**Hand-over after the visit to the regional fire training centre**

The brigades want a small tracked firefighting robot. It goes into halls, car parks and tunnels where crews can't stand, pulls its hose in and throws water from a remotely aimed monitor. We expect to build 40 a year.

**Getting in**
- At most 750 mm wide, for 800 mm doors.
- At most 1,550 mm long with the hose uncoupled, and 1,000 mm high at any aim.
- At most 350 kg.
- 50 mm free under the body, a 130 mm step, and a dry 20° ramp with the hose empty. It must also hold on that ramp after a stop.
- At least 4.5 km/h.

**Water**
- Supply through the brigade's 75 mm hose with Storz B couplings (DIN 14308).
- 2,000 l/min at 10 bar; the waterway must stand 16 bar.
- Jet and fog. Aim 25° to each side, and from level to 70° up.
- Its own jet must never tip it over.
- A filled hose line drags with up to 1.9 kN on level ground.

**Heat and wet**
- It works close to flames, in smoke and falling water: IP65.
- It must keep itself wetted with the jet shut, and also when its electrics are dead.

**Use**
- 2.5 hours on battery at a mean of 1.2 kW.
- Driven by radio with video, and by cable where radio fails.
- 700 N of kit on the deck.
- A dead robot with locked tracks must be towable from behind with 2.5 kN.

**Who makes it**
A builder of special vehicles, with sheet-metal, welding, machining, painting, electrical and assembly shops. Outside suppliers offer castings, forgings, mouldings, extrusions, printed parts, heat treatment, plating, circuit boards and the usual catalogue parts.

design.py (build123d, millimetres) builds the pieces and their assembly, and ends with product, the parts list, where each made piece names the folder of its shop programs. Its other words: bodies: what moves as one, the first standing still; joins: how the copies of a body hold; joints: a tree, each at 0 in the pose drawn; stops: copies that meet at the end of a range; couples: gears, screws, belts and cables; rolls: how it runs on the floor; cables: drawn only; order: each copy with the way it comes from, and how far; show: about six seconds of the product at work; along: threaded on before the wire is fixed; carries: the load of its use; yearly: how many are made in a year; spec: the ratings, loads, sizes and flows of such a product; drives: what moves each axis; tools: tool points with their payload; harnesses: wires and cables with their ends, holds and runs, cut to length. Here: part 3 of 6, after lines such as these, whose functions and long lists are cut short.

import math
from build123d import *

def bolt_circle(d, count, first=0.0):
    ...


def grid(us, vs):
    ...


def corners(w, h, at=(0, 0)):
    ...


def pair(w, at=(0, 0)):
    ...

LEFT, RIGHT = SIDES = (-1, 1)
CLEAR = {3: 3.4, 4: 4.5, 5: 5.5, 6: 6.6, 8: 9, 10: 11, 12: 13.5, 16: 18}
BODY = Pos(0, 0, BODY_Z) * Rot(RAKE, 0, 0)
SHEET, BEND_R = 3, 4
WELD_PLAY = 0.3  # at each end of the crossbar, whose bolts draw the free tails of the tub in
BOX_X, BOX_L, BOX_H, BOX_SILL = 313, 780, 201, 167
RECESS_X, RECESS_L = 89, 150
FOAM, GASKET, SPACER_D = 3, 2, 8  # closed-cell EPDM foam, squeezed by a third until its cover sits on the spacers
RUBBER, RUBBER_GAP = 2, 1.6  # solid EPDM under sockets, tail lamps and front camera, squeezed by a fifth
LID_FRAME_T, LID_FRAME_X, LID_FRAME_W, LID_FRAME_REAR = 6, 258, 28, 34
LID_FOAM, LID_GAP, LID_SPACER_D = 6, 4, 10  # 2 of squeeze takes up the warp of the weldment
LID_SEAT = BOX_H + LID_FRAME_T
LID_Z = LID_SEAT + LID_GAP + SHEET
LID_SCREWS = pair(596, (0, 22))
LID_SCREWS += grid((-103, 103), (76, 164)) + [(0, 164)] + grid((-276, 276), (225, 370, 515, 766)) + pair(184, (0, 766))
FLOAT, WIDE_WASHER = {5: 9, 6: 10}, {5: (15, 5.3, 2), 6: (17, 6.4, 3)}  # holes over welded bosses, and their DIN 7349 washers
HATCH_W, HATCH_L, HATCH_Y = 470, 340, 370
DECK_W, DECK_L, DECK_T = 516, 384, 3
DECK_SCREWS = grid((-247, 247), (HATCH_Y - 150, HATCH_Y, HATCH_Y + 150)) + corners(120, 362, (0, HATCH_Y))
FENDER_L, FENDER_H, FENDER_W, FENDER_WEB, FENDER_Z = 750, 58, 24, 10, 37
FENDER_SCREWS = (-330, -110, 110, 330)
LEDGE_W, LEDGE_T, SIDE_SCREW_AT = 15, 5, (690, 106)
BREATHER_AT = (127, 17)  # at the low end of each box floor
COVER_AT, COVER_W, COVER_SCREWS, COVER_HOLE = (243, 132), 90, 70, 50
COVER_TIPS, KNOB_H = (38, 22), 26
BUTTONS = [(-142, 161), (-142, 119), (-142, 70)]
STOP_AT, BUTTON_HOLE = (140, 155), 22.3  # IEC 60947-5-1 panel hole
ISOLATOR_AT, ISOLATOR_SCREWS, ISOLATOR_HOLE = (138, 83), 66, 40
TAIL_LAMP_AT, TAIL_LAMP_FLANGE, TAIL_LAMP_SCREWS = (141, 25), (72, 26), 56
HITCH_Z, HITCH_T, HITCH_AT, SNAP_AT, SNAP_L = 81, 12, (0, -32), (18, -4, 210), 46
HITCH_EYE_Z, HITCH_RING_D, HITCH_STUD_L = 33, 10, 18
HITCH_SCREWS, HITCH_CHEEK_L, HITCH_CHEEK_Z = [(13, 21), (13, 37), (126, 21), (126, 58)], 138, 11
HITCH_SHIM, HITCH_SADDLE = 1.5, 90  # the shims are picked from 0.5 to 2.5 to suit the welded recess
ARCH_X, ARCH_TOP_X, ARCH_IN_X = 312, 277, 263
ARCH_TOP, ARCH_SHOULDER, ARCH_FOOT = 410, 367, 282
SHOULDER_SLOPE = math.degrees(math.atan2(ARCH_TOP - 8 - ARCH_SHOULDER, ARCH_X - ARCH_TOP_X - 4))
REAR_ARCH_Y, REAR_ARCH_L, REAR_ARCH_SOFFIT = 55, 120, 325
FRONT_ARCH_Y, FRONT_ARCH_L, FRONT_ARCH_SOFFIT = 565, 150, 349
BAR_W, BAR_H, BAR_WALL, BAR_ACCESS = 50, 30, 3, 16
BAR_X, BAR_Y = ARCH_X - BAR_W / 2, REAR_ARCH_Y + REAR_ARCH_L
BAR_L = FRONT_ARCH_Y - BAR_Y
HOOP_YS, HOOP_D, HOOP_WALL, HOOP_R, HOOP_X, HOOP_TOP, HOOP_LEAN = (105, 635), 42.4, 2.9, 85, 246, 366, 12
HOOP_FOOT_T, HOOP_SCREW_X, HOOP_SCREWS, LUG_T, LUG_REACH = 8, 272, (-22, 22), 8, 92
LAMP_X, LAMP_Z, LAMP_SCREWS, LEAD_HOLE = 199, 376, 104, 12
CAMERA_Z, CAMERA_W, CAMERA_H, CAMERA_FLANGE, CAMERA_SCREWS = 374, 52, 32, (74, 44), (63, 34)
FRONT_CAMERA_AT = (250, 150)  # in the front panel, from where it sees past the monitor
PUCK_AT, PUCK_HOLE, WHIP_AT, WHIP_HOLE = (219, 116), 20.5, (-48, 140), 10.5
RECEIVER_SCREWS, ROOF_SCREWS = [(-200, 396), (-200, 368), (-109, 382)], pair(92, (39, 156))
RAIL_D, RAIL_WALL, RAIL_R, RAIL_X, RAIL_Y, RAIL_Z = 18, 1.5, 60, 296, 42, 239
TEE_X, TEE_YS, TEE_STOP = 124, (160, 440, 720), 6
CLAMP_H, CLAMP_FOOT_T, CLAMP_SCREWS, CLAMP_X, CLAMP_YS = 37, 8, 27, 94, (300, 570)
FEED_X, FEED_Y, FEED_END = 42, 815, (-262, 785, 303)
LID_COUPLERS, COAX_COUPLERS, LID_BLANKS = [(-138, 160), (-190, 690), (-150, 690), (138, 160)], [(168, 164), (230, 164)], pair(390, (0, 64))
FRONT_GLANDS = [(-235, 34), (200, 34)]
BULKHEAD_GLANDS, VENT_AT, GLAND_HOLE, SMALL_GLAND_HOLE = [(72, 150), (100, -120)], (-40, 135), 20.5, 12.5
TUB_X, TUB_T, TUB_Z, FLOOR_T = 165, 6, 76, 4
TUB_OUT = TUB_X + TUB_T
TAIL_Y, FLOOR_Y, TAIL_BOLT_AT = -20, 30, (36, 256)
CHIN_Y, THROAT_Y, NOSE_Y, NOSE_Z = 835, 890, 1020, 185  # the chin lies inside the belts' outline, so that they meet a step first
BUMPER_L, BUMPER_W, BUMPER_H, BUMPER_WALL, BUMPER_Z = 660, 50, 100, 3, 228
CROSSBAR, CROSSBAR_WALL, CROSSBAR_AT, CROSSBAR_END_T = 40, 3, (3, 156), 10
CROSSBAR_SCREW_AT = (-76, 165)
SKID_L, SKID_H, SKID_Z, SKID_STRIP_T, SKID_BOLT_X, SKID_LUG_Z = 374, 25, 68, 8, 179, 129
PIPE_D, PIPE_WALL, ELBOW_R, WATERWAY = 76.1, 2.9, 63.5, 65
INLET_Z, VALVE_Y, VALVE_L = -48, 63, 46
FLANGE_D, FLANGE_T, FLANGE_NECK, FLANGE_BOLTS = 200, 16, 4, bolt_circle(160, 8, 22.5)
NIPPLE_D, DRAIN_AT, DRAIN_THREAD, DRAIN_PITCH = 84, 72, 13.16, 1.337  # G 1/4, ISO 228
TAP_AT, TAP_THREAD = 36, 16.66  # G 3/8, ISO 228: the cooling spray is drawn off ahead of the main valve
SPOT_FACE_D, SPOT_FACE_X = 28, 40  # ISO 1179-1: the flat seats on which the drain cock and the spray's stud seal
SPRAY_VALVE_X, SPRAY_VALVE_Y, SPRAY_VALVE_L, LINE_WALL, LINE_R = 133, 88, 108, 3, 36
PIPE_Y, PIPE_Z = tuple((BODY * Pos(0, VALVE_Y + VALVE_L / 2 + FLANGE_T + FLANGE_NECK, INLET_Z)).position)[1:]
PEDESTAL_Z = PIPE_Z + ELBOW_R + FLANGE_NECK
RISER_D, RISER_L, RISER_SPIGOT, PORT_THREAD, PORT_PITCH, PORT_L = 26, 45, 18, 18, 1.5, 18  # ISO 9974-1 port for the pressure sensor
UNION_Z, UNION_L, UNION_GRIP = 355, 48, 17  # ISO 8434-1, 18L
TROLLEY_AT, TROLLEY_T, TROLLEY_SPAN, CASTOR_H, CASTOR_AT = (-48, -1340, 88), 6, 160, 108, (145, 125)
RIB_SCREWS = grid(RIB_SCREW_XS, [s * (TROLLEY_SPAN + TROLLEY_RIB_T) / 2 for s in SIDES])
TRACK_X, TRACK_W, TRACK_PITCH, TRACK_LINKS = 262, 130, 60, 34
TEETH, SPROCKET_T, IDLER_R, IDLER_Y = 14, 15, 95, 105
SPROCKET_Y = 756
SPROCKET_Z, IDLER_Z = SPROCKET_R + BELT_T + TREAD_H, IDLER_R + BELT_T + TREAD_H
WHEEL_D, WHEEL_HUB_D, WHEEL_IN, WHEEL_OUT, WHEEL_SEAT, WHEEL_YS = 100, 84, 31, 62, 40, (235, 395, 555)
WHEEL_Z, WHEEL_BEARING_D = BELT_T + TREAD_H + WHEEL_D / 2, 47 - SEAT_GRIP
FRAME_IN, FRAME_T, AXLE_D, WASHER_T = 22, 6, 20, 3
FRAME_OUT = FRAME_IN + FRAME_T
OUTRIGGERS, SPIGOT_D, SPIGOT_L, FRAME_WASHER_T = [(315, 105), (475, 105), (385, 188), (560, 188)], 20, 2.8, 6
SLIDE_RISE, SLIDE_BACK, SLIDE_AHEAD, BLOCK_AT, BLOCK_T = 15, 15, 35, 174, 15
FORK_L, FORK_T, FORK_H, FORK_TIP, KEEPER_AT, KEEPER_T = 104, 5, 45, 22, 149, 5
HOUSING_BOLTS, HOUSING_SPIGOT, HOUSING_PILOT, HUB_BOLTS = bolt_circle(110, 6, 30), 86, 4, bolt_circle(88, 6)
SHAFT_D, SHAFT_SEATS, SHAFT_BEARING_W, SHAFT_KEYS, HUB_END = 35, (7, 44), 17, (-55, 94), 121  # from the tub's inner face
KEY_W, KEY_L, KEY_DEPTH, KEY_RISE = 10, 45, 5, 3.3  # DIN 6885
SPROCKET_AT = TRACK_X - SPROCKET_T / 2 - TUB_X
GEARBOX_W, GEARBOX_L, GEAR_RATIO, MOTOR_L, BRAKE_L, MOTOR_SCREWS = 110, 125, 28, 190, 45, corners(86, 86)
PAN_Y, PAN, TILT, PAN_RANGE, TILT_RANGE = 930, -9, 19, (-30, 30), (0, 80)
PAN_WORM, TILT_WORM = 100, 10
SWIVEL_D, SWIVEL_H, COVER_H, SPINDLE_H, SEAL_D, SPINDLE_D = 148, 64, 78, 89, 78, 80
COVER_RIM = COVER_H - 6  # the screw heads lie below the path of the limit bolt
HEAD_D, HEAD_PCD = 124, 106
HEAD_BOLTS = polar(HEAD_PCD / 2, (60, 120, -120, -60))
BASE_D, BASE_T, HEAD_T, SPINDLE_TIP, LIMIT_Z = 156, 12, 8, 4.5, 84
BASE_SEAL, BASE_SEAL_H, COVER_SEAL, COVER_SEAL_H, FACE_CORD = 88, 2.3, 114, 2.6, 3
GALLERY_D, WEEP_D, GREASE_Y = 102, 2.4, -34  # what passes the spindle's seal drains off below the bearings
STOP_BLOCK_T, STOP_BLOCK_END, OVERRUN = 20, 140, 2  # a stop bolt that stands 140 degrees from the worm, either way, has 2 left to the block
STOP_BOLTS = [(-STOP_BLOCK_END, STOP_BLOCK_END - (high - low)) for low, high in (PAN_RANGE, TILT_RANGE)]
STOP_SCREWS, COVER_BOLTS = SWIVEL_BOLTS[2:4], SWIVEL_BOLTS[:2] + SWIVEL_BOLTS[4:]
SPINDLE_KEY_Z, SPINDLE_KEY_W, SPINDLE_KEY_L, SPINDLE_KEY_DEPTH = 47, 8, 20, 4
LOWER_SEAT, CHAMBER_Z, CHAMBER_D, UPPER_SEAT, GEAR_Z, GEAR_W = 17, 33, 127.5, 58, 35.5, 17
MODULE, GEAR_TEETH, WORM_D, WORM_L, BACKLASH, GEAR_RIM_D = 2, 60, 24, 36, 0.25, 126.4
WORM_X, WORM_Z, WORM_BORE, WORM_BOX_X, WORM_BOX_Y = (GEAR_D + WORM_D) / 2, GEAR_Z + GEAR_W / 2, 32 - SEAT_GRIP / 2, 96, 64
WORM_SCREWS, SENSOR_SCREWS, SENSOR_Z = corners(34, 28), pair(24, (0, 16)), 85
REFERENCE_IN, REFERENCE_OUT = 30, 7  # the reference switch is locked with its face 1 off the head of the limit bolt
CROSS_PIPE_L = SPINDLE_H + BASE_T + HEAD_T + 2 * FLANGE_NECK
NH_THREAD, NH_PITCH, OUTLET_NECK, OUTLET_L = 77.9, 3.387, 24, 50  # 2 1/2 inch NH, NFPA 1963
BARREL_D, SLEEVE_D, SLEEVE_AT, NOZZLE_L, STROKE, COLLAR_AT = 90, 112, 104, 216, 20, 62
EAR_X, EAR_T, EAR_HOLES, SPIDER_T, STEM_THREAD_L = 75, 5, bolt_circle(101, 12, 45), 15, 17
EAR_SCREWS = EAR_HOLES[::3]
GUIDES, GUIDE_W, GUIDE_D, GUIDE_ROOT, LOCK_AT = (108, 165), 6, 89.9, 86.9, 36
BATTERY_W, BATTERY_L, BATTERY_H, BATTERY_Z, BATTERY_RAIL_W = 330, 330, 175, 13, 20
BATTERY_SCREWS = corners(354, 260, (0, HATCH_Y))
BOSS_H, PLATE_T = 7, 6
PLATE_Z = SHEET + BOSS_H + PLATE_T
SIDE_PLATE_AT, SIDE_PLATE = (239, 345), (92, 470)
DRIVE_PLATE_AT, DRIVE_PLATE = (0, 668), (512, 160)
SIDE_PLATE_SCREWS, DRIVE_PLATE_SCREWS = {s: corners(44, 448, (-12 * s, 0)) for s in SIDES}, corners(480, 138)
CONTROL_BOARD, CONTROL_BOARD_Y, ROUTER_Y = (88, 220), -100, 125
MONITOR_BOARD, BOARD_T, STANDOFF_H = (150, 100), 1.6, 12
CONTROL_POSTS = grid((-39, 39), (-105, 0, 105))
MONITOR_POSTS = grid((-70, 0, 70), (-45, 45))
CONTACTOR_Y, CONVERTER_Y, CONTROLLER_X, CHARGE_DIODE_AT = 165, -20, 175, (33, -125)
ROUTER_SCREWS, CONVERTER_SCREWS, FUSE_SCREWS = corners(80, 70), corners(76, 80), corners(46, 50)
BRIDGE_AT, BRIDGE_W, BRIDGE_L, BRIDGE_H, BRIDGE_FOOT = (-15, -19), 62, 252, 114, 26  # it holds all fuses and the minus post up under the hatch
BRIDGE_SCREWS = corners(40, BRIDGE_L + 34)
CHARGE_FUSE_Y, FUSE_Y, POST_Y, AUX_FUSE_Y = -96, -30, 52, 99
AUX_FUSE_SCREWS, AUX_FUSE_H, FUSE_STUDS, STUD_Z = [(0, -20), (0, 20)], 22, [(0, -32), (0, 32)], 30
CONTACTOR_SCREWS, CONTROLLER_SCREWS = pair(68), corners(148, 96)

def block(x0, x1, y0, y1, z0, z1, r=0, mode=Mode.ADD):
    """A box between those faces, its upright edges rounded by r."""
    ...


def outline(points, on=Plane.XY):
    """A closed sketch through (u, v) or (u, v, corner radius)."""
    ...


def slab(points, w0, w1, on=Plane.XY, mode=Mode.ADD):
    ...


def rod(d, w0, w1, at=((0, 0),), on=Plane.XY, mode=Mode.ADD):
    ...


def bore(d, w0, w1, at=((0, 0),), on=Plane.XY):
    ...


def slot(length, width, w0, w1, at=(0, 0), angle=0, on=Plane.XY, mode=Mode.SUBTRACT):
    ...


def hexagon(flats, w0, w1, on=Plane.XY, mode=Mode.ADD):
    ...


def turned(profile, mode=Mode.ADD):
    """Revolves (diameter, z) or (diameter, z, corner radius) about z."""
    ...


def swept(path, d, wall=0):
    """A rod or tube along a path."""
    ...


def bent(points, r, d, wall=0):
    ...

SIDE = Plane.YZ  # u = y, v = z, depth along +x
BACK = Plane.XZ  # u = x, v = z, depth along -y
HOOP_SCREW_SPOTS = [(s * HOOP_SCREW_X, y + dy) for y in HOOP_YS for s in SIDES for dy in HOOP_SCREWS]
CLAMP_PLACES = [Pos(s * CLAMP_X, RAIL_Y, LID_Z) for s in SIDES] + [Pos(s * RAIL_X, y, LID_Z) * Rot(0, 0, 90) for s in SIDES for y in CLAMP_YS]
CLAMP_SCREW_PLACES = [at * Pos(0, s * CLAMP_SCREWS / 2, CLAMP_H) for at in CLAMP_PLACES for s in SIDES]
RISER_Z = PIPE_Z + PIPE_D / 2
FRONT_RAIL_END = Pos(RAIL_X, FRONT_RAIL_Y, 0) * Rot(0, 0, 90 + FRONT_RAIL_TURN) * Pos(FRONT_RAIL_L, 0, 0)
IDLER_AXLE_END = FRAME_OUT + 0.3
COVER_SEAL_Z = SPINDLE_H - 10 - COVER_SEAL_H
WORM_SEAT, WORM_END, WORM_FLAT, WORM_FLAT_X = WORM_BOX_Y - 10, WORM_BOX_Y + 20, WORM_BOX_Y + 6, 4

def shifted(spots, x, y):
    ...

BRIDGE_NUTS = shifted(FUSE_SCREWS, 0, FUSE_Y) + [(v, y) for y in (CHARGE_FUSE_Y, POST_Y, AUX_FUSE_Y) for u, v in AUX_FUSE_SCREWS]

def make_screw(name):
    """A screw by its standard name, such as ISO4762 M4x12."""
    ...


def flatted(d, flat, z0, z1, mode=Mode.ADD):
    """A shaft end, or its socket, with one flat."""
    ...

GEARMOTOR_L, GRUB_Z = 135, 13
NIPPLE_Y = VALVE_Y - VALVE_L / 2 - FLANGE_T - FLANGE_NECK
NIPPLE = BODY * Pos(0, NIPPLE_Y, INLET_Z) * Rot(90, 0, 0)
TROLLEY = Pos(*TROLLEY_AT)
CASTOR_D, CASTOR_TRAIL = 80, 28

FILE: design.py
def make_castor_wheel():
    with BuildPart() as p:
        turned([(10.1, -17.8), (22, -17.8), (26, -9), (54, -9), (58, -15), (66, -15), (66, 15), (58, 15), (54, 9), (26, 9), (22, 17.8), (10.1, 17.8)])
    return p.part


def make_castor_tyre():
    with BuildPart() as p:
        turned([(66, -15), (CASTOR_D, -15, 5), (CASTOR_D, 15, 5), (66, 15)])
    return p.part


def make_drain_cock():
    with BuildPart() as p:
        rod(DRAIN_THREAD, -8, 0)
        rod(18, 0, 40)
        hexagon(25, 40, 78)
        rod(10, -26, 0, [(0, 58)], BACK)
    return p.part


def make_drain_handle():
    with BuildPart() as p:
        block(-7, 7, 26, 42, 42, 74, r=3)
    return p.part


def make_hitch_swivel():
    with BuildPart() as p:
        turned([(0, -HITCH_STUD_L), (12, -HITCH_STUD_L), (12, 0), (34, 0), (34, HITCH_EYE_Z + 14, 6), (0, HITCH_EYE_Z + 14)])
        for s in SIDES:
            block(-20, 20, 15 * s - 6, 15 * s + 6, 18, HITCH_EYE_Z + 14, mode=Mode.SUBTRACT)
        bore(HITCH_RING_D, -10, 10, [(0, HITCH_EYE_Z)], BACK)
    return p.part


def make_hitch_ring():
    with BuildPart() as p:
        swept(outline([(0, -22, 12), (0, 22, 12), (-60, 22, 21), (-60, -22, 21)]).face().outer_wire(), HITCH_RING_D)
    return p.part


def union_nuts(length):
    """The two cutting-ring ends of a fitting along z, and the passage between them."""
    rod(23, -length / 2, length / 2)
    for z in (-length / 2, length / 2 - UNION_GRIP):
        hexagon(32, z, z + UNION_GRIP)
        bore(RAIL_D, z, z + UNION_GRIP)
    bore(12, -length / 2, length / 2)


def make_feed_union():
    with BuildPart() as p:
        hexagon(27, -4, 4)
        union_nuts(UNION_L)
    return p.part


def make_spray_valve():
    """Coaxial solenoid valve, open while its coil is dead; the water runs along z."""
    with BuildPart() as p:
        block(-23, 23, -25, 25, -33, 33, r=5)
        union_nuts(SPRAY_VALVE_L)
    return p.part


def make_tap_hose():
    """From its stud in the inlet nipple, along z, to its standpipe in the spray valve, along x."""
    z = SPRAY_VALVE_X - SPOT_FACE_X
    x = SPRAY_VALVE_Y - SPRAY_VALVE_L / 2 - (NIPPLE_Y - TAP_AT)
    line = [(0, 0, -8), (0, 0, z), (x + UNION_GRIP, 0, z)]
    with BuildPart() as p:
        bent(line, 35, TAP_THREAD)
        hexagon(22, 0, 8)
        rod(20, 8, 30)
        rod(RAIL_D, x - 12, x + UNION_GRIP, [(0, z)], SIDE)
        with BuildPart(mode=Mode.SUBTRACT):
            bent(line, 35, 12)
    return p.part


SENSOR_L = 52


def make_pressure_sensor():
    with BuildPart() as p:
        turned([(0, -12), (PORT_THREAD, -12), (PORT_THREAD, 0), (22, 0), (22, SENSOR_L, 3), (0, SENSOR_L)])
        hexagon(24, 2, 11)
    return p.part


def make_spray_tee():
    """A press tee along x whose flat-fan nozzle points along z."""
    with BuildPart() as p:  # without its thin press sleeves and their O-rings
        hexagon(23, -16, 16, SIDE)
        rod(13, 0, 20)
        hexagon(15, 18, 26)
        rod(10, 26, 31)
        bore(RAIL_D - 2 * RAIL_WALL, -16, 16, on=SIDE)
        bore(RAIL_D, TEE_STOP, 16, on=SIDE)
        bore(RAIL_D, -16, -TEE_STOP, on=SIDE)
        bore(2, 0, 31)
    return p.part


def make_end_nozzle():
    with BuildPart() as p:
        rod(RAIL_D, TEE_STOP, 16)
        hexagon(21, 16, 22)
        rod(14, 22, 30)
        bore(10, TEE_STOP, 26)
        bore(3, 26, 30)
    return p.part


def make_spray_hose():
    x, y, z = FEED_END
    with BuildPart() as p:
        bent([(x, y, z), (-RAIL_X, y, z), (-RAIL_X, y, RAIL_Z), (-RAIL_X, TEE_YS[2] + 16, RAIL_Z)], 30, 24, 5.5)
        rod(24, x, x + 14, [(y, z)], SIDE)
        bore(RAIL_D, x, x + 14, [(y, z)], SIDE)
        rod(RAIL_D, -TEE_YS[2] - 16, -TEE_YS[2] - TEE_STOP, [(-RAIL_X, RAIL_Z)], BACK)
        bore(13, -TEE_YS[2] - 16, -TEE_YS[2] - TEE_STOP, [(-RAIL_X, RAIL_Z)], BACK)
    return p.part


def make_rail_clamp():  # its two halves as one
    with BuildPart() as p:
        block(-12, 12, -19, 19, CLAMP_FOOT_T, CLAMP_H, r=3)
        bore(RAIL_D, -12, 12, [(0, RAIL_Z - LID_Z)], SIDE)
        bore(CLEAR[5], 0, CLAMP_H, [(0, s * CLAMP_SCREWS / 2) for s in SIDES])
    return p.part


def make_link_loop():
    rail, link = Vector(RAIL_Y, RAIL_Z), Vector(*SNAP_AT[1:])
    with BuildSketch(SIDE) as loop:
        SlotCenterPoint((rail + link) / 2 + (rail - link).normalized() * 3.25, rail, RAIL_D + 2.1)
    with BuildPart() as p:
        swept(loop.sketch.face().outer_wire(), 2)
    return p.part


def make_snap_link():
    with BuildPart() as p:
        with BuildLine(Plane.XZ, mode=Mode.PRIVATE) as path:
            FilletPolyline((-8, 0), (8, 0), (12, -SNAP_L), (-12, -SNAP_L), radius=7, close=True)
        swept(path.wire(), 5)
    return p.part


def make_shackle():
    with BuildPart() as p:
        swept(outline([(-9, 0, 8), (9, 0, 8), (9, -26, 8), (-9, -26, 8)], SIDE).face().outer_wire(), 4)
    return p.part


# Bought units: electrics. Panel parts have the panel's outer face at z = 0


def make_work_lamp():
    with BuildPart() as p:
        block(-59, 59, -19, 19, 0, 5, r=14)
        block(-47, 47, -19, 19, 5, 14, r=4)
        rod(LEAD_HOLE - 1, -SHEET, 0)
        bore(CLEAR[4], 0, 5, pair(LAMP_SCREWS))
    return p.part


def make_work_lens():
    with BuildPart() as p:
        block(-44, 44, -16, 16, 14, 18, r=3)
        chamfer(p.edges().group_by(Axis.Z)[-1], 1.5)
    return p.part


def tail_lamp_flange(t):
    slot(*TAIL_LAMP_FLANGE, 0, t, mode=Mode.ADD)
    bore(CLEAR[4], 0, t, pair(TAIL_LAMP_SCREWS))


def make_tail_lamp():
    with BuildPart() as p:
        tail_lamp_flange(5)
        slot(47, 24, 5, 8, mode=Mode.ADD)
        rod(LEAD_HOLE - 1, -SHEET - RUBBER_GAP, 0)
    return p.part


def make_tail_lens():
    with BuildPart() as p:
        slot(40, 17, 8, 13, mode=Mode.ADD)
        fillet(p.edges().group_by(Axis.Z)[-1], 3)
    return p.part


def camera_flange(t):
    w, h = CAMERA_FLANGE
    block(-w / 2, w / 2, -h / 2, h / 2, 0, t, r=3)
    bore(CLEAR[3], 0, t, corners(*CAMERA_SCREWS))


def make_camera():
    with BuildPart() as p:
        camera_flange(5)
        block(0.5 - CAMERA_W / 2, CAMERA_W / 2 - 0.5, 0.5 - CAMERA_H / 2, CAMERA_H / 2 - 0.5, -24, 0, r=3)
        block(-27, 27, -17, 17, 1, 5, r=2, mode=Mode.SUBTRACT)
        rod(14, 1, 4)
        bore(9, 3, 4)
    return p.part


def make_camera_led():
    with BuildPart() as p:
        turned([(0, 1), (5, 1), (5, 3.5, 1.5), (0, 3.5)])
    return p.part


def make_puck():
    with BuildPart() as p:
        turned([(0, -12), (20, -12), (20, 0), (112, 0), (112, 12, 10), (98, 36, 12), (0, 40)])
    return p.part


def make_whip():
    with BuildPart() as p:
        turned([(0, -12), (10, -12), (10, 0), (24, 0), (24, 3), (12, 4), (12, 56), (8, 59), (8, 92), (3.5, 98), (3, 178), (5, 179), (5, 184), (0, 184)])
    return p.part


def make_reflector():
    with BuildPart() as p:
        block(-16, 16, -50, 50, 0, 4, r=4)
    return p.part


def make_receiver():
    with BuildPart() as p:
        slab([(-210, 360, 4), (-100, 360, 4), (-100, 402, 4), (-210, 402, 4)], -30, 0, BACK)
        bore(4, -12, 0, RECEIVER_SCREWS, BACK)
    return p.part


def panel_switch():
    """The 22 mm barrel and contact block that all rear controls but the isolator share."""
    rod(22, -16, 0)
    rod(19, -42, -16)


def make_start_button():
    with BuildPart() as p:
        panel_switch()
        turned([(0, 0), (30, 0), (30, 2), (26, 4), (18, 4), (18, 2.5), (16, 2.5), (16, 4.5), (0, 4.5)])
    return p.part


def make_lamp_switch():
    with BuildPart() as p:
        panel_switch()
        turned([(0, 0), (30, 0), (30, 6), (26, 7), (26, 14, 4), (0, 14)])
    return p.part


def make_key_switch():
    with BuildPart() as p:
        panel_switch()
        turned([(0, 0), (28, 0), (28, 6, 2), (14, 8), (14, 12), (0, 12)])
        block(-1.5, 1.5, -10, 10, 12, 30, r=1)
    return p.part


def make_stop_collar():
    with BuildPart() as p:
        panel_switch()
        turned([(0, 0), (54, 0), (54, 12, 2), (44, 12), (42, 4), (0, 4)])
    return p.part


def make_stop_mushroom():
    with BuildPart() as p:
        turned([(0, 4), (20, 4), (20, 18), (31, 20), (31, 30, 5), (0, 32)])
    return p.part


def make_isolator():
    with BuildPart() as p:
        block(-39, 39, -39, 39, -15, -SHEET, r=6)
        rod(62, -48, -15)
        rod(ISOLATOR_HOLE - 1, -SHEET, 2)
        flatted(10, 4, 2, 18)
        bore(4, 7, 18)
        rod(8, -62, -48, pair(36))
        bore(5, -13, -SHEET, corners(ISOLATOR_SCREWS, ISOLATOR_SCREWS))
    return p.part


def make_isolator_knob():
    with BuildPart() as p:
        rod(44, 2, 10)
        block(-26, 26, -8, 8, 10, KNOB_H, r=6)
        flatted(10, 4, 2, 18, Mode.SUBTRACT)
        fillet(p.edges().group_by(Axis.Z)[-1], 3)
        bore(CLEAR[4], 18, KNOB_H)
    return p.part


def socket_flange(t):
    block(-COVER_W / 2, COVER_W / 2, -COVER_W / 2, COVER_W / 2, 0, t, r=6)
    bore(CLEAR[5], 0, t, corners(COVER_SCREWS, COVER_SCREWS))


def socket_plate():
    socket_flange(5)
    rod(COVER_HOLE - 1, -35, 0)


def make_charge_socket():
    with BuildPart() as p:
        socket_plate()
        turned([(0, 5), (30, 5), (26, 16), (10, 16), (10, COVER_TIPS[1]), (0, COVER_TIPS[1])])
        with Locations((0, 0, 7.5)), PolarLocations(26, 12, 15):
            Box(28, 3, 5)
        bore(4, COVER_TIPS[1] - 10, COVER_TIPS[1])
    return p.part


def make_tether_socket():
    with BuildPart() as p:
        socket_plate()
    return p.part


def make_tether_cap():
    with BuildPart() as p:
        for size, z in ((94, 1), (94, 9), (22, 32)):
            with BuildSketch(Plane.XY.offset(z)):
                RectangleRounded(size, size, 4)
        loft(ruled=True)
        rod(10, 32, COVER_TIPS[0])
        bore(4, COVER_TIPS[0] - 10, COVER_TIPS[0])
        block(-COVER_W / 2, COVER_W / 2, -COVER_W / 2, COVER_W / 2, 1, 5, r=6, mode=Mode.SUBTRACT)
        block(-41, 41, -41, 41, 5, 8.5, r=4, mode=Mode.SUBTRACT)
    return p.part


BATTERY_STEP, BATTERY_STEP_X, PACK_PORT = 115, 110, (110, -95, 150)
PACK_SOCKET, PACK_SOCKET_W = (125, 30, 145), 26  # the mouth of its shrouded SB175 socket: no pole is bare


def make_battery():
    x, y = BATTERY_W / 2, BATTERY_L / 2
    with BuildPart() as p:
        block(-x, x, -y, y, 0, BATTERY_H, r=8)
        block(BATTERY_STEP_X, x, -y, y, BATTERY_STEP, BATTERY_H, mode=Mode.SUBTRACT)
        block(-x - 22, x + 22, 15 - y, y - 15, 0, 5, r=4)
        for s in SIDES:  # grips
            block(-70, 50, 110 * s - 20, 110 * s + 20, BATTERY_H - 28, BATTERY_H, r=8, mode=Mode.SUBTRACT)
            rod(12, -70, 50, [(110 * s, BATTERY_H - 7)], SIDE)
        block(BATTERY_STEP_X, PACK_SOCKET[0] + PACK_SOCKET_W / 2, PACK_SOCKET[1] - 78, PACK_SOCKET[1], BATTERY_STEP, BATTERY_H - 3)
        bore(FLOAT[6], 0, 5, shifted(BATTERY_SCREWS, 0, -HATCH_Y))
    return p.part


def footed(w, l, screws):
    """The mounting foot of a bought unit."""
    block(-w / 2, w / 2, -l / 2, l / 2, 0, 4, r=4)
    bore(CLEAR[4], 0, 4, screws)


SUPPLY_STUDS, PHASE_STUDS, CONTROLLER_H = pair(60, (0, 38)), [(-40, -38), (0, -38), (40, -38)], 48


def make_motor_controller():
    with BuildPart() as p:
        footed(160, 112, CONTROLLER_SCREWS)
        block(-68, 68, -55, 55, 4, CONTROLLER_H, r=6)
        rod(8, CONTROLLER_H, CONTROLLER_H + 14, SUPPLY_STUDS)
        rod(6, CONTROLLER_H, CONTROLLER_H + 12, PHASE_STUDS)
    return p.part


def make_contactor():
    with BuildPart() as p:
        footed(80, 24, CONTACTOR_SCREWS)
        rod(56, 0, 58)
        rod(8, 58, 72, [(0, -15), (0, 15)])
    return p.part


def make_fuse_block():
    with BuildPart() as p:
        footed(58, 62, FUSE_SCREWS)
        block(-17, 17, -48, 48, 0, STUD_Z, r=4)
        block(-10, 10, -18, 18, STUD_Z, STUD_Z + 8, r=2)
        rod(8, STUD_Z, STUD_Z + 14, FUSE_STUDS)
    return p.part


def make_minus_post():
    with BuildPart() as p:
        footed(26, 50, AUX_FUSE_SCREWS)
        rod(24, 0, STUD_Z)
        rod(8, STUD_Z, STUD_Z + 19)
    return p.part


def make_auxiliary_fuse():
    """The blade fuse pulls out at the top; the tabs are on one side."""
    with BuildPart() as p:
        footed(18, 50, AUX_FUSE_SCREWS)
        block(-9, 9, -14, 14, 0, AUX_FUSE_H, r=2)
        block(-2.5, 2.5, -9.5, 9.5, AUX_FUSE_H, AUX_FUSE_H + 10, r=1)
    return p.part


def make_charge_diode():
    with BuildPart() as p:
        footed(20, 50, AUX_FUSE_SCREWS)
        block(-10, 10, -14, 14, 0, AUX_FUSE_H, r=2)
    return p.part


def make_converter():
    with BuildPart() as p:
        footed(88, 96, CONVERTER_SCREWS)
        block(-32, 32, -60, 60, 0, 30, r=3)
        with Locations((0, 0, 35)), GridLocations(8, 0, 8, 1):
            Box(2.5, 112, 10)
    return p.part


def make_router():
    with BuildPart() as p:
        footed(90, 84, ROUTER_SCREWS)
        block(-35, 35, -75, 75, 0, 36, r=4)
    return p.part


def make_reference_switch():
    with BuildPart() as p:
        rod(12, -REFERENCE_IN, REFERENCE_OUT)
        hexagon(17, 0, 4)
    return p.part


# Places


def each(frames, *steps):
    """Every step taken from every frame."""
    return [frame * step for frame in frames for step in steps]


def spots(points, z=0.0):
    return [Pos(u, v, z) for u, v in points]


def up(z):
    return Pos(0, 0, z)


def outward(side, x, y, z):
    """A frame whose z points to that side."""
    return Pos(x, y, z) * Rot(0, 90 * side, 0)


def on_rear(x, z, y=0):
    """A frame on a wall of the upper body whose z points to the rear."""
    return BODY * Pos(x, y, z) * Rot(90, 0, 0)


def on_front(x, z, y):
    return BODY * Pos(x, y, z) * Rot(0, 0, 180) * Rot(90, 0, 0)


def on_tub_sides(y, z):
    return [outward(-s, s * TUB_X, y, z) * Rot(0, 0, 90) for s in SIDES]


FLIP, HALF_TURN = Rot(180, 0, 0), Rot(0, 0, 180)
ELBOW_END = Pos(ELBOW_R, 0, ELBOW_R) * Rot(0, 90, 0)

DRIVES = [outward(s, s * TUB_X, SPROCKET_Y, SPROCKET_Z) for s in SIDES]
MOTORS = [Pos(s * (TUB_X - GEARBOX_W / 2), SPROCKET_Y - GEARBOX_L, SPROCKET_Z) * Rot(90, 0, 0) for s in SIDES]
WHEELS = [outward(s * way, s * TRACK_X, y, WHEEL_Z) for s in SIDES for way in (-1, 1) for y in WHEEL_YS]
IDLERS = [outward(s * way, s * TRACK_X, IDLER_Y, IDLER_Z) for s in SIDES for way in (-1, 1)]
SLIDES = [Pos(s * TRACK_X, IDLER_Y, IDLER_Z) * Rot(SLIDE_RISE, 0, 0) for s in SIDES]
TENSIONERS = each(SLIDES, Rot(-90, 0, 0))
FRAME_BOLTS = [outward(s, s * TRACK_X, y, z) for s in SIDES for y, z in OUTRIGGERS]

# Each spindle's limit bolt faces its switch at the lower end of the range; the encoder counts from there.
PAN_TURN, TILT_TURN = PAN - PAN_RANGE[0], TILT - TILT_RANGE[0]
PAN_SWIVEL = Pos(0, PAN_Y, PEDESTAL_Z + BASE_T) * Rot(0, 0, PAN_WORM)

PAN_HEAD = Pos(0, PAN_Y, PEDESTAL_Z + BASE_T + SPINDLE_H) * Rot(0, 0, 180 + PAN)
PAN_ELBOW = PAN_HEAD * up(HEAD_T + FLANGE_NECK)
RETURN_BEND = PAN_ELBOW * ELBOW_END * up(CROSS_PIPE_L) * HALF_TURN
TILT_LEVEL = RETURN_BEND * ELBOW_END * ELBOW_END * up(FLANGE_NECK + BASE_T) * Rot(0, 0, 90)
TILT_SWIVEL = TILT_LEVEL * Rot(0, 0, TILT_WORM)
TILT_HEAD = TILT_LEVEL * up(SPINDLE_H) * Rot(0, 0, TILT)
TILT_ELBOW = TILT_HEAD * up(HEAD_T + FLANGE_NECK)
NOZZLE = TILT_ELBOW * ELBOW_END * HALF_TURN
ACTUATOR = NOZZLE * Pos(EAR_X, 0, COLLAR_AT)
SWIVELS = [PAN_SWIVEL, TILT_SWIVEL]
SPINDLES = [PAN_SWIVEL * Rot(0, 0, PAN_TURN), TILT_SWIVEL * Rot(0, 0, TILT_TURN)]
WORM_AXES = each(SWIVELS, Pos(WORM_X, 0, WORM_Z) * Rot(90, 0, 0) * HALF_TURN)  # z toward the motor
WORMS = [at * Rot(0, 0, turn * GEAR_TEETH) for at, turn in zip(WORM_AXES, (PAN_TURN, TILT_TURN))]

VALVE = BODY * Pos(0, VALVE_Y, INLET_Z)
FLANGES = [VALVE * Rot(way, 0, 0) * up(VALVE_L / 2) for way in (90, -90)]
HITCH_SWIVEL = BODY * Pos(*HITCH_AT, HITCH_Z) * Rot(0, 0, 15)
DRAIN, TAP = (NIPPLE * outward(RIGHT, SPOT_FACE_X, 0, z) for z in (DRAIN_AT, TAP_AT))
SPRAY_VALVE, PRESSURE_SENSOR = on_rear(SPRAY_VALVE_X, INLET_Z, SPRAY_VALVE_Y), Pos(0, FEED_Y, RISER_Z + RISER_L)
CASTORS = [Pos(TROLLEY_AT[0] + x, TROLLEY_AT[1] + y, 0) for x, y in corners(2 * CASTOR_AT[0], 2 * CASTOR_AT[1])]
CASTOR_AXLES = each(CASTORS, outward(RIGHT, 0, -CASTOR_TRAIL, CASTOR_D / 2))
TEES = [BODY * Pos(s * TEE_X, RAIL_Y, RAIL_Z) * Rot(50, 0, 0) for s in SIDES] + [
    BODY * Pos(s * RAIL_X, y, RAIL_Z) * Rot(0, 90 * s, 0) * Rot(0, 0, 90) for s in SIDES for y in TEE_YS]
TEES.append(BODY * up(RAIL_Z) * FRONT_RAIL_END * Pos(TEE_STOP, 0, 0) * Rot(-140, 0, 0))  # its fan wets the front panel, the camera and the pan drive
ARCH_FRONT = FRONT_ARCH_Y + FRONT_ARCH_L
WORK_LAMPS = [on_rear(s * LAMP_X, LAMP_Z, REAR_ARCH_Y) for s in SIDES] + [on_front(s * LAMP_X, LAMP_Z, ARCH_FRONT) for s in SIDES]
CAMERA_SEAT = on_front(*FRONT_CAMERA_AT, BOX_L)
CAMERAS = [on_rear(0, CAMERA_Z, REAR_ARCH_Y), CAMERA_SEAT * up(RUBBER_GAP)]
PUCKS = [BODY * Pos(s * PUCK_AT[0], PUCK_AT[1], ARCH_TOP) for s in SIDES]
WHIP = BODY * Pos(*WHIP_AT, ARCH_TOP)
TAIL_LAMP_SEATS, SOCKET_SEATS = ([on_rear(s * x, z) for s in SIDES] for x, z in (TAIL_LAMP_AT, COVER_AT))
TAIL_LAMPS, SOCKETS = each(TAIL_LAMP_SEATS, up(RUBBER_GAP)), each(SOCKET_SEATS, up(RUBBER_GAP))
SWITCHES = [on_rear(*at) for at in BUTTONS + [STOP_AT]]
ISOLATOR = on_rear(*ISOLATOR_AT)
GLANDS = [on_front(x, z, BOX_L) for x, z in FRONT_GLANDS]
COUPLERS, COAXES, BLANKS = (each([BODY], *spots(at, LID_Z)) for at in (LID_COUPLERS, COAX_COUPLERS, LID_BLANKS))
SMALL_GLANDS, VENT = [on_rear(*at, RECESS_L) for at in BULKHEAD_GLANDS], on_rear(*VENT_AT, RECESS_L)
BREATHERS = [BODY * Pos(s * BREATHER_AT[0], BREATHER_AT[1], 0) * FLIP for s in SIDES]
CONTROL_PLATE, POWER_PLATE = (BODY * Pos(s * SIDE_PLATE_AT[0], SIDE_PLATE_AT[1], PLATE_Z) for s in SIDES)
DRIVE_PLATE_PLACE = BODY * Pos(*DRIVE_PLATE_AT, PLATE_Z)
PLATE_SCREWS = each([CONTROL_PLATE], *spots(SIDE_PLATE_SCREWS[LEFT])) + each([POWER_PLATE], *spots(SIDE_PLATE_SCREWS[RIGHT])) + each([DRIVE_PLATE_PLACE], *spots(DRIVE_PLATE_SCREWS))
CONTROL = CONTROL_PLATE * Pos(0, CONTROL_BOARD_Y, STANDOFF_H - PLATE_T)
MONITOR = DRIVE_PLATE_PLACE * up(STANDOFF_H - PLATE_T)
POSTS = each([CONTROL], *spots(CONTROL_POSTS)) + each([MONITOR], *spots(MONITOR_POSTS))
ROUTER = CONTROL_PLATE * Pos(0, ROUTER_Y, 0)
CONVERTER, CONTACTOR, CHARGE_DIODE, BRIDGE = each([POWER_PLATE], *spots([(0, CONVERTER_Y), (0, CONTACTOR_Y), CHARGE_DIODE_AT, BRIDGE_AT]))
FUSE = BRIDGE * Pos(0, FUSE_Y, BRIDGE_H)
CHARGE_FUSE, POST, AUX_FUSE = (BRIDGE * Pos(0, y, BRIDGE_H) * Rot(0, 0, turn) for y, turn in ((CHARGE_FUSE_Y, -90), (POST_Y, 90), (AUX_FUSE_Y, 90)))
CONTROLLERS = [DRIVE_PLATE_PLACE * Pos(s * CONTROLLER_X, 0, 0) for s in SIDES]
BATTERY = BODY * Pos(0, HATCH_Y, BATTERY_Z)
LID_SEATS, DECK_SEATS = each([BODY], *spots(LID_SCREWS, LID_SEAT)), each([BODY], *spots(DECK_SCREWS, LID_Z))
FENDER_SEATS = [BODY * outward(s, s * BOX_X, FENDER_L / 2 + y, FENDER_Z) for s in SIDES for y in FENDER_SCREWS]
SIDE_SEATS = [BODY * outward(s, s * BOX_X, *SIDE_SCREW_AT) for s in SIDES]
LOOM_Z, LOOM_YS = 150, (175, 390, 605)
LOOM_BARS = [BODY * outward(-s, s * (BOX_X - SHEET), y, LOOM_Z) * Rot(0, 0, 90) for s in SIDES for y in LOOM_YS]
LOOM_BARS += [on_rear(s * 110, LOOM_Z, BOX_L - SHEET) for s in SIDES] + [on_front(0, 100, RECESS_L + SHEET)]

PLACES = {
    "Tub side": [Pos(s * (TUB_X + TUB_T / 2), 0, 0) for s in SIDES],
    "Ledge": [on_rear(s * (BOX_X + LEDGE_W / 2), FENDER_Z + (FENDER_H + LEDGE_T) / 2, FENDER_L / 2) for s in SIDES],
    "Fender": [on_rear(s * BOX_X, FENDER_Z, FENDER_L / 2) * Rot(0, 0, 90 - 90 * s) for s in SIDES],
    "Bumper cap": [outward(s, s * BUMPER_L / 2, NOSE_Y + BUMPER_W / 2, BUMPER_Z) for s in SIDES],
    "Outrigger": each(FRAME_BOLTS, up(TUB_OUT - TRACK_X)),
    "Battery rail": [BODY * Pos(x, HATCH_Y, SHEET) for x, y in BATTERY_SCREWS[::2]],
    "Plate boss": each(PLATE_SCREWS, up(-PLATE_T - BOSS_H)),
    "Loom bar": LOOM_BARS,
    "Lid nut": each(LID_SEATS, up(SHEET - LID_FRAME_T)),
    "Deck nut": DECK_SEATS,
    "Hoop boss": each([BODY], *spots(HOOP_SCREW_SPOTS, LID_Z - SHEET)),
    "Fender nut": FENDER_SEATS,
    "Hitch nut": [BODY * outward(-s, s * RECESS_X, *at) for s in SIDES for at in HITCH_SCREWS],
    "Hitch shim": [BODY * Pos(s * (RECESS_X - HITCH_SHIM / 2), 0, 0) for s in SIDES],
    "Side nut": SIDE_SEATS,
    "Side washer": SIDE_SEATS,
    "Roof nut": each([BODY], *spots(ROOF_SCREWS, ARCH_TOP)),
    "Camera nut": each([CAMERA_SEAT], *spots(corners(*CAMERA_SCREWS))),
    "Bridge nut": each([BRIDGE], *spots(BRIDGE_NUTS, BRIDGE_H)),
    "Socket gasket": SOCKET_SEATS,
    "Lamp gasket": TAIL_LAMP_SEATS,
    "Breather": BREATHERS,
    "Breather nut": each(BREATHERS, up(-SHEET) * FLIP),
    "Socket nut": each(SOCKET_SEATS, *spots(corners(COVER_SCREWS, COVER_SCREWS))),
    "Work lamp nut": each(WORK_LAMPS, *spots(pair(LAMP_SCREWS))),
    "Tail lamp nut": each(TAIL_LAMP_SEATS, *spots(pair(TAIL_LAMP_SCREWS))),
    "Lid spacer": LID_SEATS,
    "Deck spacer": DECK_SEATS,
    "Fender spacer": FENDER_SEATS,
    "Fender washer": each(FENDER_SEATS, up(FENDER_WEB)),
    "Lid washer": each(LID_SEATS, up(LID_GAP + SHEET)),
    "Plate washer": PLATE_SCREWS,
    "Battery washer": each([BODY], *spots(BATTERY_SCREWS, BATTERY_Z + 5)),
    "Tail washer": [outward(s, s * TUB_OUT, *TAIL_BOLT_AT) for s in SIDES],
    "Lanyard washer": [Pos(CROSSBAR_SCREW_AT[0], CROSSBAR_AT[0] - CROSSBAR / 2, CROSSBAR_SCREW_AT[1]) * Rot(90, 0, 0)],
    "Clamp foot": each([BODY], *CLAMP_PLACES),
    "Skid lug": [Pos(s * SKID_BOLT_X, CROSSBAR_AT[0], SKID_LUG_Z) * Rot(0, 0, 90 - 90 * s) for s in SIDES],
    "Crossbar end": [outward(s, s * (TUB_X - WELD_PLAY - CROSSBAR_END_T), *CROSSBAR_AT) for s in SIDES],
    "Rear arch end": each([BODY * Pos(0, REAR_ARCH_Y + REAR_ARCH_L / 2, 0)], HALF_TURN, Pos()),
    "Front arch end": each([BODY * Pos(0, FRONT_ARCH_Y + FRONT_ARCH_L / 2, 0)], HALF_TURN, Pos()),
    "Side bar": [on_rear(s * BAR_X, ARCH_FOOT + BAR_H / 2, BAR_Y + BAR_L / 2) for s in SIDES],
    "Hoop": [BODY * Pos(0, y, 0) for y in HOOP_YS],
    "Hoop foot": [BODY * Pos(s * HOOP_X, y, LID_Z) * Rot(0, 0, 90 - 90 * s) for y in HOOP_YS for s in SIDES],
    "Hoop lug": [BODY * Pos(0, y, ARCH_FOOT - LUG_T / 2) * Rot(turn, 90 - 90 * s, 0) for y, turn in zip(HOOP_YS, (0, 180)) for s in SIDES],
    "Rail corner": [BODY * up(RAIL_Z) * Rot(0, 90 - 90 * s, 0) for s in SIDES],
    "Side rail": [on_rear(s * RAIL_X, RAIL_Z, (a + b) / 2) for s in SIDES for a, b in zip(TEE_YS, TEE_YS[1:])],
    "Spray tee": TEES,
    "Rail clamp": each([BODY], *CLAMP_PLACES),
    "Elbow": [Pos(0, PAN_Y - ELBOW_R, PIPE_Z) * Rot(-90, 0, -90), PAN_ELBOW, TILT_ELBOW],
    "Trolley rib": [TROLLEY * turn * Pos(0, -TROLLEY_SPAN / 2, 0) for turn in (Pos(), HALF_TURN)],
    "Trolley side": each([Pos(*TROLLEY_AT[:2], CASTOR_H)], HALF_TURN, Pos()),
    "Castor head": CASTORS,
    "Castor fork": CASTORS,
    "Castor wheel": CASTOR_AXLES,
    "Castor tyre": CASTOR_AXLES,
    "Track": [Pos(s * TRACK_X, 0, 0) for s in SIDES],
    "Bearing housing": DRIVES,
    "Drive shaft": DRIVES,
    "Shaft bearing inner": each(DRIVES, *map(up, SHAFT_SEATS)),
    "Shaft bearing outer": each(DRIVES, *map(up, SHAFT_SEATS)),
    "Housing circlip": each(DRIVES, up(SHAFT_SEATS[0] - 2.5)),
    "Shaft seal": each(DRIVES, up(62)),
    "Shaft key": each(DRIVES, *[Pos(SHAFT_D / 2 - KEY_DEPTH, 0, z) for z in SHAFT_KEYS]),
    "Sprocket hub": DRIVES,
    "Sprocket": each(DRIVES, up(SPROCKET_AT)),
    "Hub washer": each(DRIVES, up(HUB_END)),
    "Gearbox case": DRIVES,
    "Gearbox output": DRIVES,
    "Gearbox input": MOTORS,
    "Motor stator": MOTORS,
    "Motor rotor": MOTORS,
    "Brake magnet": each(MOTORS, up(MOTOR_L)),
    "Brake disc": each(MOTORS, up(MOTOR_L)),
    "Encoder": each(MOTORS, up(MOTOR_L + BRAKE_L)),
    "Track frame": [Pos(s * (TRACK_X + way * (FRAME_IN + FRAME_T / 2)), 0, 0) for s in SIDES for way in (-1, 1)],
    "Frame spacer": FRAME_BOLTS,
    "Frame washer": each(FRAME_BOLTS, up(FRAME_OUT)),
    "Wheel axle": WHEELS[3:6] + WHEELS[9:],
    "Wheel spacer": WHEELS,
    "Road wheel": WHEELS,
    "Tyre": WHEELS,
    "Wheel bearing inner": each(WHEELS, up(WHEEL_SEAT)) + each(IDLERS, up(1.5)),
    "Wheel bearing outer": each(WHEELS, up(WHEEL_SEAT)) + each(IDLERS, up(1.5)),
    "Wheel circlip": each(WHEELS, up(WHEEL_SEAT + 14)),
    "Axle washer": each(WHEELS, up(WHEEL_SEAT + 14)) + each(IDLERS, up(IDLER_AXLE_END)),
    "Idler": IDLERS[1::2],
    "Idler axle": IDLERS[1::2],
    "Idler shim": each(IDLERS, up(15.5)),
    "Idler fork": SLIDES,
    "Tension rod": each(TENSIONERS, up(FORK_L + FORK_T) * FLIP),
    "Tension block": each(TENSIONERS, up(BLOCK_AT)),
    "Nut keeper": each(TENSIONERS, up(KEEPER_AT)),
    "Tension nut": each(TENSIONERS, up(BLOCK_AT) * FLIP),
    "Base flange": SWIVELS,
    "Head flange": [PAN_HEAD, TILT_HEAD],
    "Swivel housing": SWIVELS,
    "Swivel cover": SWIVELS,
    "Spindle": SPINDLES,
    "Spindle key": each(SPINDLES, Pos(SPINDLE_D / 2 - SPINDLE_KEY_DEPTH, 0, SPINDLE_KEY_Z)),
    "Spindle circlip": each(SPINDLES, up(CHAMBER_Z)),
    "Worm wheel": each(SPINDLES, up(GEAR_Z)),
    "Lower bearing inner": each(SWIVELS, up(LOWER_SEAT)),
    "Lower bearing outer": each(SWIVELS, up(LOWER_SEAT)),
    "Upper bearing inner": each(SWIVELS, up(UPPER_SEAT)),
    "Upper bearing outer": each(SWIVELS, up(UPPER_SEAT)),
    "Swivel seal": each(SWIVELS, up(SPINDLE_TIP + 5), up(SPINDLE_H - 5)),
    "Base seal": each(SWIVELS, up(BASE_SEAL_H / 2)),
    "Cover seal": each(SWIVELS, up(COVER_SEAL_Z + COVER_SEAL_H / 2)),
    "Stop block": each(SWIVELS, up(COVER_RIM)),
    "Grease nipple": each(SWIVELS, outward(RIGHT, WORM_BOX_X, GREASE_Y, WORM_Z)),
    "Guide ring": each([NOZZLE], *map(up, GUIDES)),
    "Worm": WORMS,
    "Worm bearing inner": each(WORM_AXES, up(WORM_SEAT), FLIP * up(WORM_SEAT)),
    "Worm bearing outer": each(WORM_AXES, up(WORM_SEAT), FLIP * up(WORM_SEAT)),
    "Worm cap": each(WORM_AXES, FLIP * up(WORM_BOX_Y)),
    "Handwheel": each(WORMS, FLIP * up(WORM_BOX_Y)),
    "Gearmotor case": each(WORM_AXES, up(WORM_BOX_Y)),
    "Gearmotor output": each(WORMS, up(WORM_BOX_Y)),
    "Sensor plate": each(SWIVELS, Pos(WORM_BOX_X, 0, 0)),
    "Reference switch": each(SWIVELS, outward(RIGHT, WORM_BOX_X + SHEET, 0, SENSOR_Z)),
    "Work lamp": WORK_LAMPS,
    "Work lens": WORK_LAMPS,
    "Tail lamp": TAIL_LAMPS,
    "Tail lens": TAIL_LAMPS,
    "Camera": CAMERAS,
    "Camera LED": each(CAMERAS, *spots(corners(22, 12))),
    "Puck antenna": PUCKS,
    "Reflector": [BODY * Pos(s * (ARCH_X + ARCH_TOP_X + 4) / 2, FRONT_ARCH_Y + 60, (ARCH_TOP - 8 + ARCH_SHOULDER) / 2) * Rot(0, s * SHOULDER_SLOPE, 0) for s in SIDES],
    "Switch nut": each(SWITCHES, up(-SHEET) * FLIP),
    "Gland": GLANDS,
    "Gland nut": each(GLANDS + BLANKS + PUCKS, up(-SHEET) * FLIP),
    "Blanking plug": BLANKS,
    "Lid coupler": COUPLERS[:3],
    "Network coupler": COUPLERS[3:],
    "Coupler nut": each(COUPLERS, up(-SHEET) * FLIP),
    "Coax coupler": COAXES,
    "Coax nut": each(COAXES, up(-SHEET) * FLIP),
    "Small gland": SMALL_GLANDS,
    "Small gland nut": each(SMALL_GLANDS + [VENT], up(-SHEET) * FLIP),
    "Tie mount": on_tub_sides(470, 260) + on_tub_sides(290, 255),
    "Tie bridge": each([PAN_HEAD], *spots([(0, 50), (0, -50)], HEAD_T)),
    "Standoff": each(POSTS, up(-STANDOFF_H)),
    "Motor controller": CONTROLLERS,
}

# Every screw goes in with medium thread locker; the bearing housings, the swivel covers and the screws of both are bedded in flange sealant.
SCREWS = {
    "Lid screw": ("ISO7380 M5x20", each(PLACES["Lid washer"], up(WIDE_WASHER[5][2]))),
    "Deck screw": ("ISO7380 M5x12", each(DECK_SEATS, up(GASKET + DECK_T))),
    "Fender screw": ("ISO7380 M6x20", each(FENDER_SEATS, up(FENDER_WEB + 1.6))),
    "Crossbar bolt": ("ISO4017 M10x16", [outward(s, s * TUB_OUT, *CROSSBAR_AT) for s in SIDES]),
    "Tail bolt": ("ISO4017 M8x12", each(PLACES["Tail washer"], up(1.6))),
    "Lanyard screw": ("ISO7380 M6x10", each(PLACES["Lanyard washer"], up(1.6))),
    "Skid bolt": ("ISO4762 M8x75", [Pos(s * SKID_BOLT_X, CROSSBAR_AT[0], SKID_LUG_Z + TUB_T) for s in SIDES]),
    "Hoop screw": ("ISO4762 M8x25", each(PLACES["Hoop boss"], up(SHEET + HOOP_FOOT_T))),
    "Arch screw": ("ISO7380 M8x12", each([BODY], *spots(grid((-BAR_X, BAR_X), (HOOP_YS[0] + LUG_REACH, HOOP_YS[1] - LUG_REACH)), ARCH_FOOT + BAR_WALL))),
    "Clamp screw": ("ISO4762 M5x35", each([BODY], *CLAMP_SCREW_PLACES)),
    "Flange bolt": ("ISO4017 M16x80", each(FLANGES[:1], *spots(FLANGE_BOLTS, FLANGE_T))),
    "Hitch screw": ("ISO7380 M6x14", each(PLACES["Hitch nut"], up(HITCH_SHIM + FLOOR_T))),
    "Trolley screw": ("ISO4762 M5x16", each(PLACES["Trolley side"], *[at * FLIP for at in spots(RIB_SCREWS)])),
    "Castor bolt": ("ISO4017 M10x16", each(CASTORS, up(CASTOR_H + TROLLEY_T))),
    "Housing screw": ("ISO4762 M10x35", each(DRIVES, *spots(HOUSING_BOLTS, 18))),
    "Sprocket screw": ("ISO4762 M10x25", each(DRIVES, *spots(HUB_BOLTS, SPROCKET_AT + SPROCKET_T))),
    "Hub bolt": ("ISO4017 M12x30", each(DRIVES, up(HUB_END + TUB_T))),
    "Motor screw": ("ISO4762 M8x25", each(MOTORS, *spots(MOTOR_SCREWS, 12))),
    "Brake screw": ("ISO4762 M6x55", each(MOTORS, *spots(bolt_circle(86, 3), MOTOR_L + BRAKE_L))),
    "Encoder screw": ("ISO4762 M4x10", each(MOTORS, *spots(bolt_circle(64, 2, 90), MOTOR_L + BRAKE_L + 3))),
    "Frame bolt": ("ISO4017 M12x80", each(PLACES["Frame washer"], up(FRAME_WASHER_T))),
    "Axle bolt": ("ISO4017 M10x20", each(PLACES["Axle washer"], up(WASHER_T))),
    "Swivel screw": ("ISO4762 M6x80", each(SWIVELS, *spots(COVER_BOLTS, COVER_RIM))),
    "Stop block screw": ("ISO4762 M6x100", each(SWIVELS, *spots(STOP_SCREWS, COVER_RIM + STOP_BLOCK_T))),
    "Head screw": ("ISO4762 M8x16", each([PAN_HEAD, TILT_HEAD], *spots(HEAD_BOLTS, HEAD_T))),
    "Limit bolt": ("ISO4762 M6x8", each(SPINDLES, outward(RIGHT, HEAD_D / 2, 0, LIMIT_Z))),
    "Stop bolt": ("ISO4762 M6x8", [at * Rot(0, 0, a) * outward(RIGHT, HEAD_D / 2, 0, LIMIT_Z) for at, angles in zip(SPINDLES, STOP_BOLTS) for a in angles]),
    "Worm screw": ("ISO4762 M4x12", each(each(WORM_AXES, Pos(), FLIP), *spots(WORM_SCREWS, WORM_BOX_Y + FLOOR_T))),
    "Grub screw": ("ISO4026 M4x5", each(PLACES["Handwheel"], outward(RIGHT, 9, 0, GRUB_Z))),
    "Sensor screw": ("ISO4762 M4x10", each(SWIVELS, *[outward(RIGHT, WORM_BOX_X + SHEET, y, z) for y, z in SENSOR_SCREWS])),
    "Nozzle screw": ("ISO4762 M4x12", each([NOZZLE], *spots(EAR_SCREWS + [(EAR_X, -13), (EAR_X, 13)], COLLAR_AT + EAR_T))
                     + each([NOZZLE * up(SLEEVE_AT - EAR_T) * FLIP], *spots(EAR_SCREWS))),
    "Rod screw": ("ISO4762 M6x16", [NOZZLE * Pos(EAR_X, 0, SLEEVE_AT)]),
    "Nozzle lock": ("ISO4026 M5x10", [NOZZLE * Pos(0, -NH_THREAD / 2 - 10, LOCK_AT) * Rot(90, 0, 0)]),
    "Lamp screw": ("ISO7380 M4x12", each(PLACES["Work lamp nut"], up(5)) + each(PLACES["Tail lamp nut"], up(RUBBER_GAP + 5))),
    "Camera screw": ("ISO7380 M3x8", each(CAMERAS[:1], *spots(corners(*CAMERA_SCREWS), 5))),
    "Front camera screw": ("ISO7380 M3x12", each(PLACES["Camera nut"], up(RUBBER_GAP + 5))),
    "Receiver screw": ("ISO7380 M4x12", [on_rear(x, z, FRONT_ARCH_Y) for x, z in RECEIVER_SCREWS]),
    "Socket screw": ("ISO7380 M5x14", each(PLACES["Socket nut"], up(RUBBER_GAP + 5))),
    "Panel screw": ("ISO7380 M5x12", each([ISOLATOR], *spots(corners(ISOLATOR_SCREWS, ISOLATOR_SCREWS)))),
    "Knob screw": ("ISO7380 M4x16", [ISOLATOR * up(KNOB_H)]),
    "Cover screw": ("ISO7380 M4x8", [at * up(z) for at, z in zip(SOCKETS, COVER_TIPS)]),
    "Roof screw": ("ISO7380 M4x8", PLACES["Roof nut"]),
    "Side screw": ("ISO7380 M6x12", each(SIDE_SEATS, up(WIDE_WASHER[6][2]))),
    "Battery screw": ("ISO4762 M6x16", each(PLACES["Battery washer"], up(WIDE_WASHER[6][2]))),
    "Plate screw": ("ISO4762 M5x14", each(PLATE_SCREWS, up(WIDE_WASHER[5][2]))),
    "Board screw": ("ISO4762 M3x8", each(POSTS, up(BOARD_T))),
    "Unit screw": ("ISO4762 M4x10", each([ROUTER], *spots(ROUTER_SCREWS, 4)) + each([CONVERTER], *spots(CONVERTER_SCREWS, 4)) + each([CONTACTOR], *spots(CONTACTOR_SCREWS, 4))
                   + each([CHARGE_DIODE], *spots(AUX_FUSE_SCREWS, 4)) + each(CONTROLLERS, *spots(CONTROLLER_SCREWS, 4))),
    "Bridge screw": ("ISO4762 M4x10", each(PLACES["Bridge nut"], up(4)) + each([BRIDGE], *spots(BRIDGE_SCREWS, SHEET))),
}


def placed(name, piece):
    return [place * piece for place in PLACES[name]]


def screws(name):
    size, places = SCREWS[name]
    screw = make_screw(size)
    return [place * screw for place in places]


# Pieces

RED, BLACK, ORANGE, MONITOR_RED = "#d8161c paint", "#34363c paint", "#cf4a26 paint", "#c93a24 paint"
STEEL, STAINLESS, ALLOY, ALLOY_SHEET = "mild steel S235", "stainless steel 304", "aluminium 6061-T6", "aluminium 5052-H32"
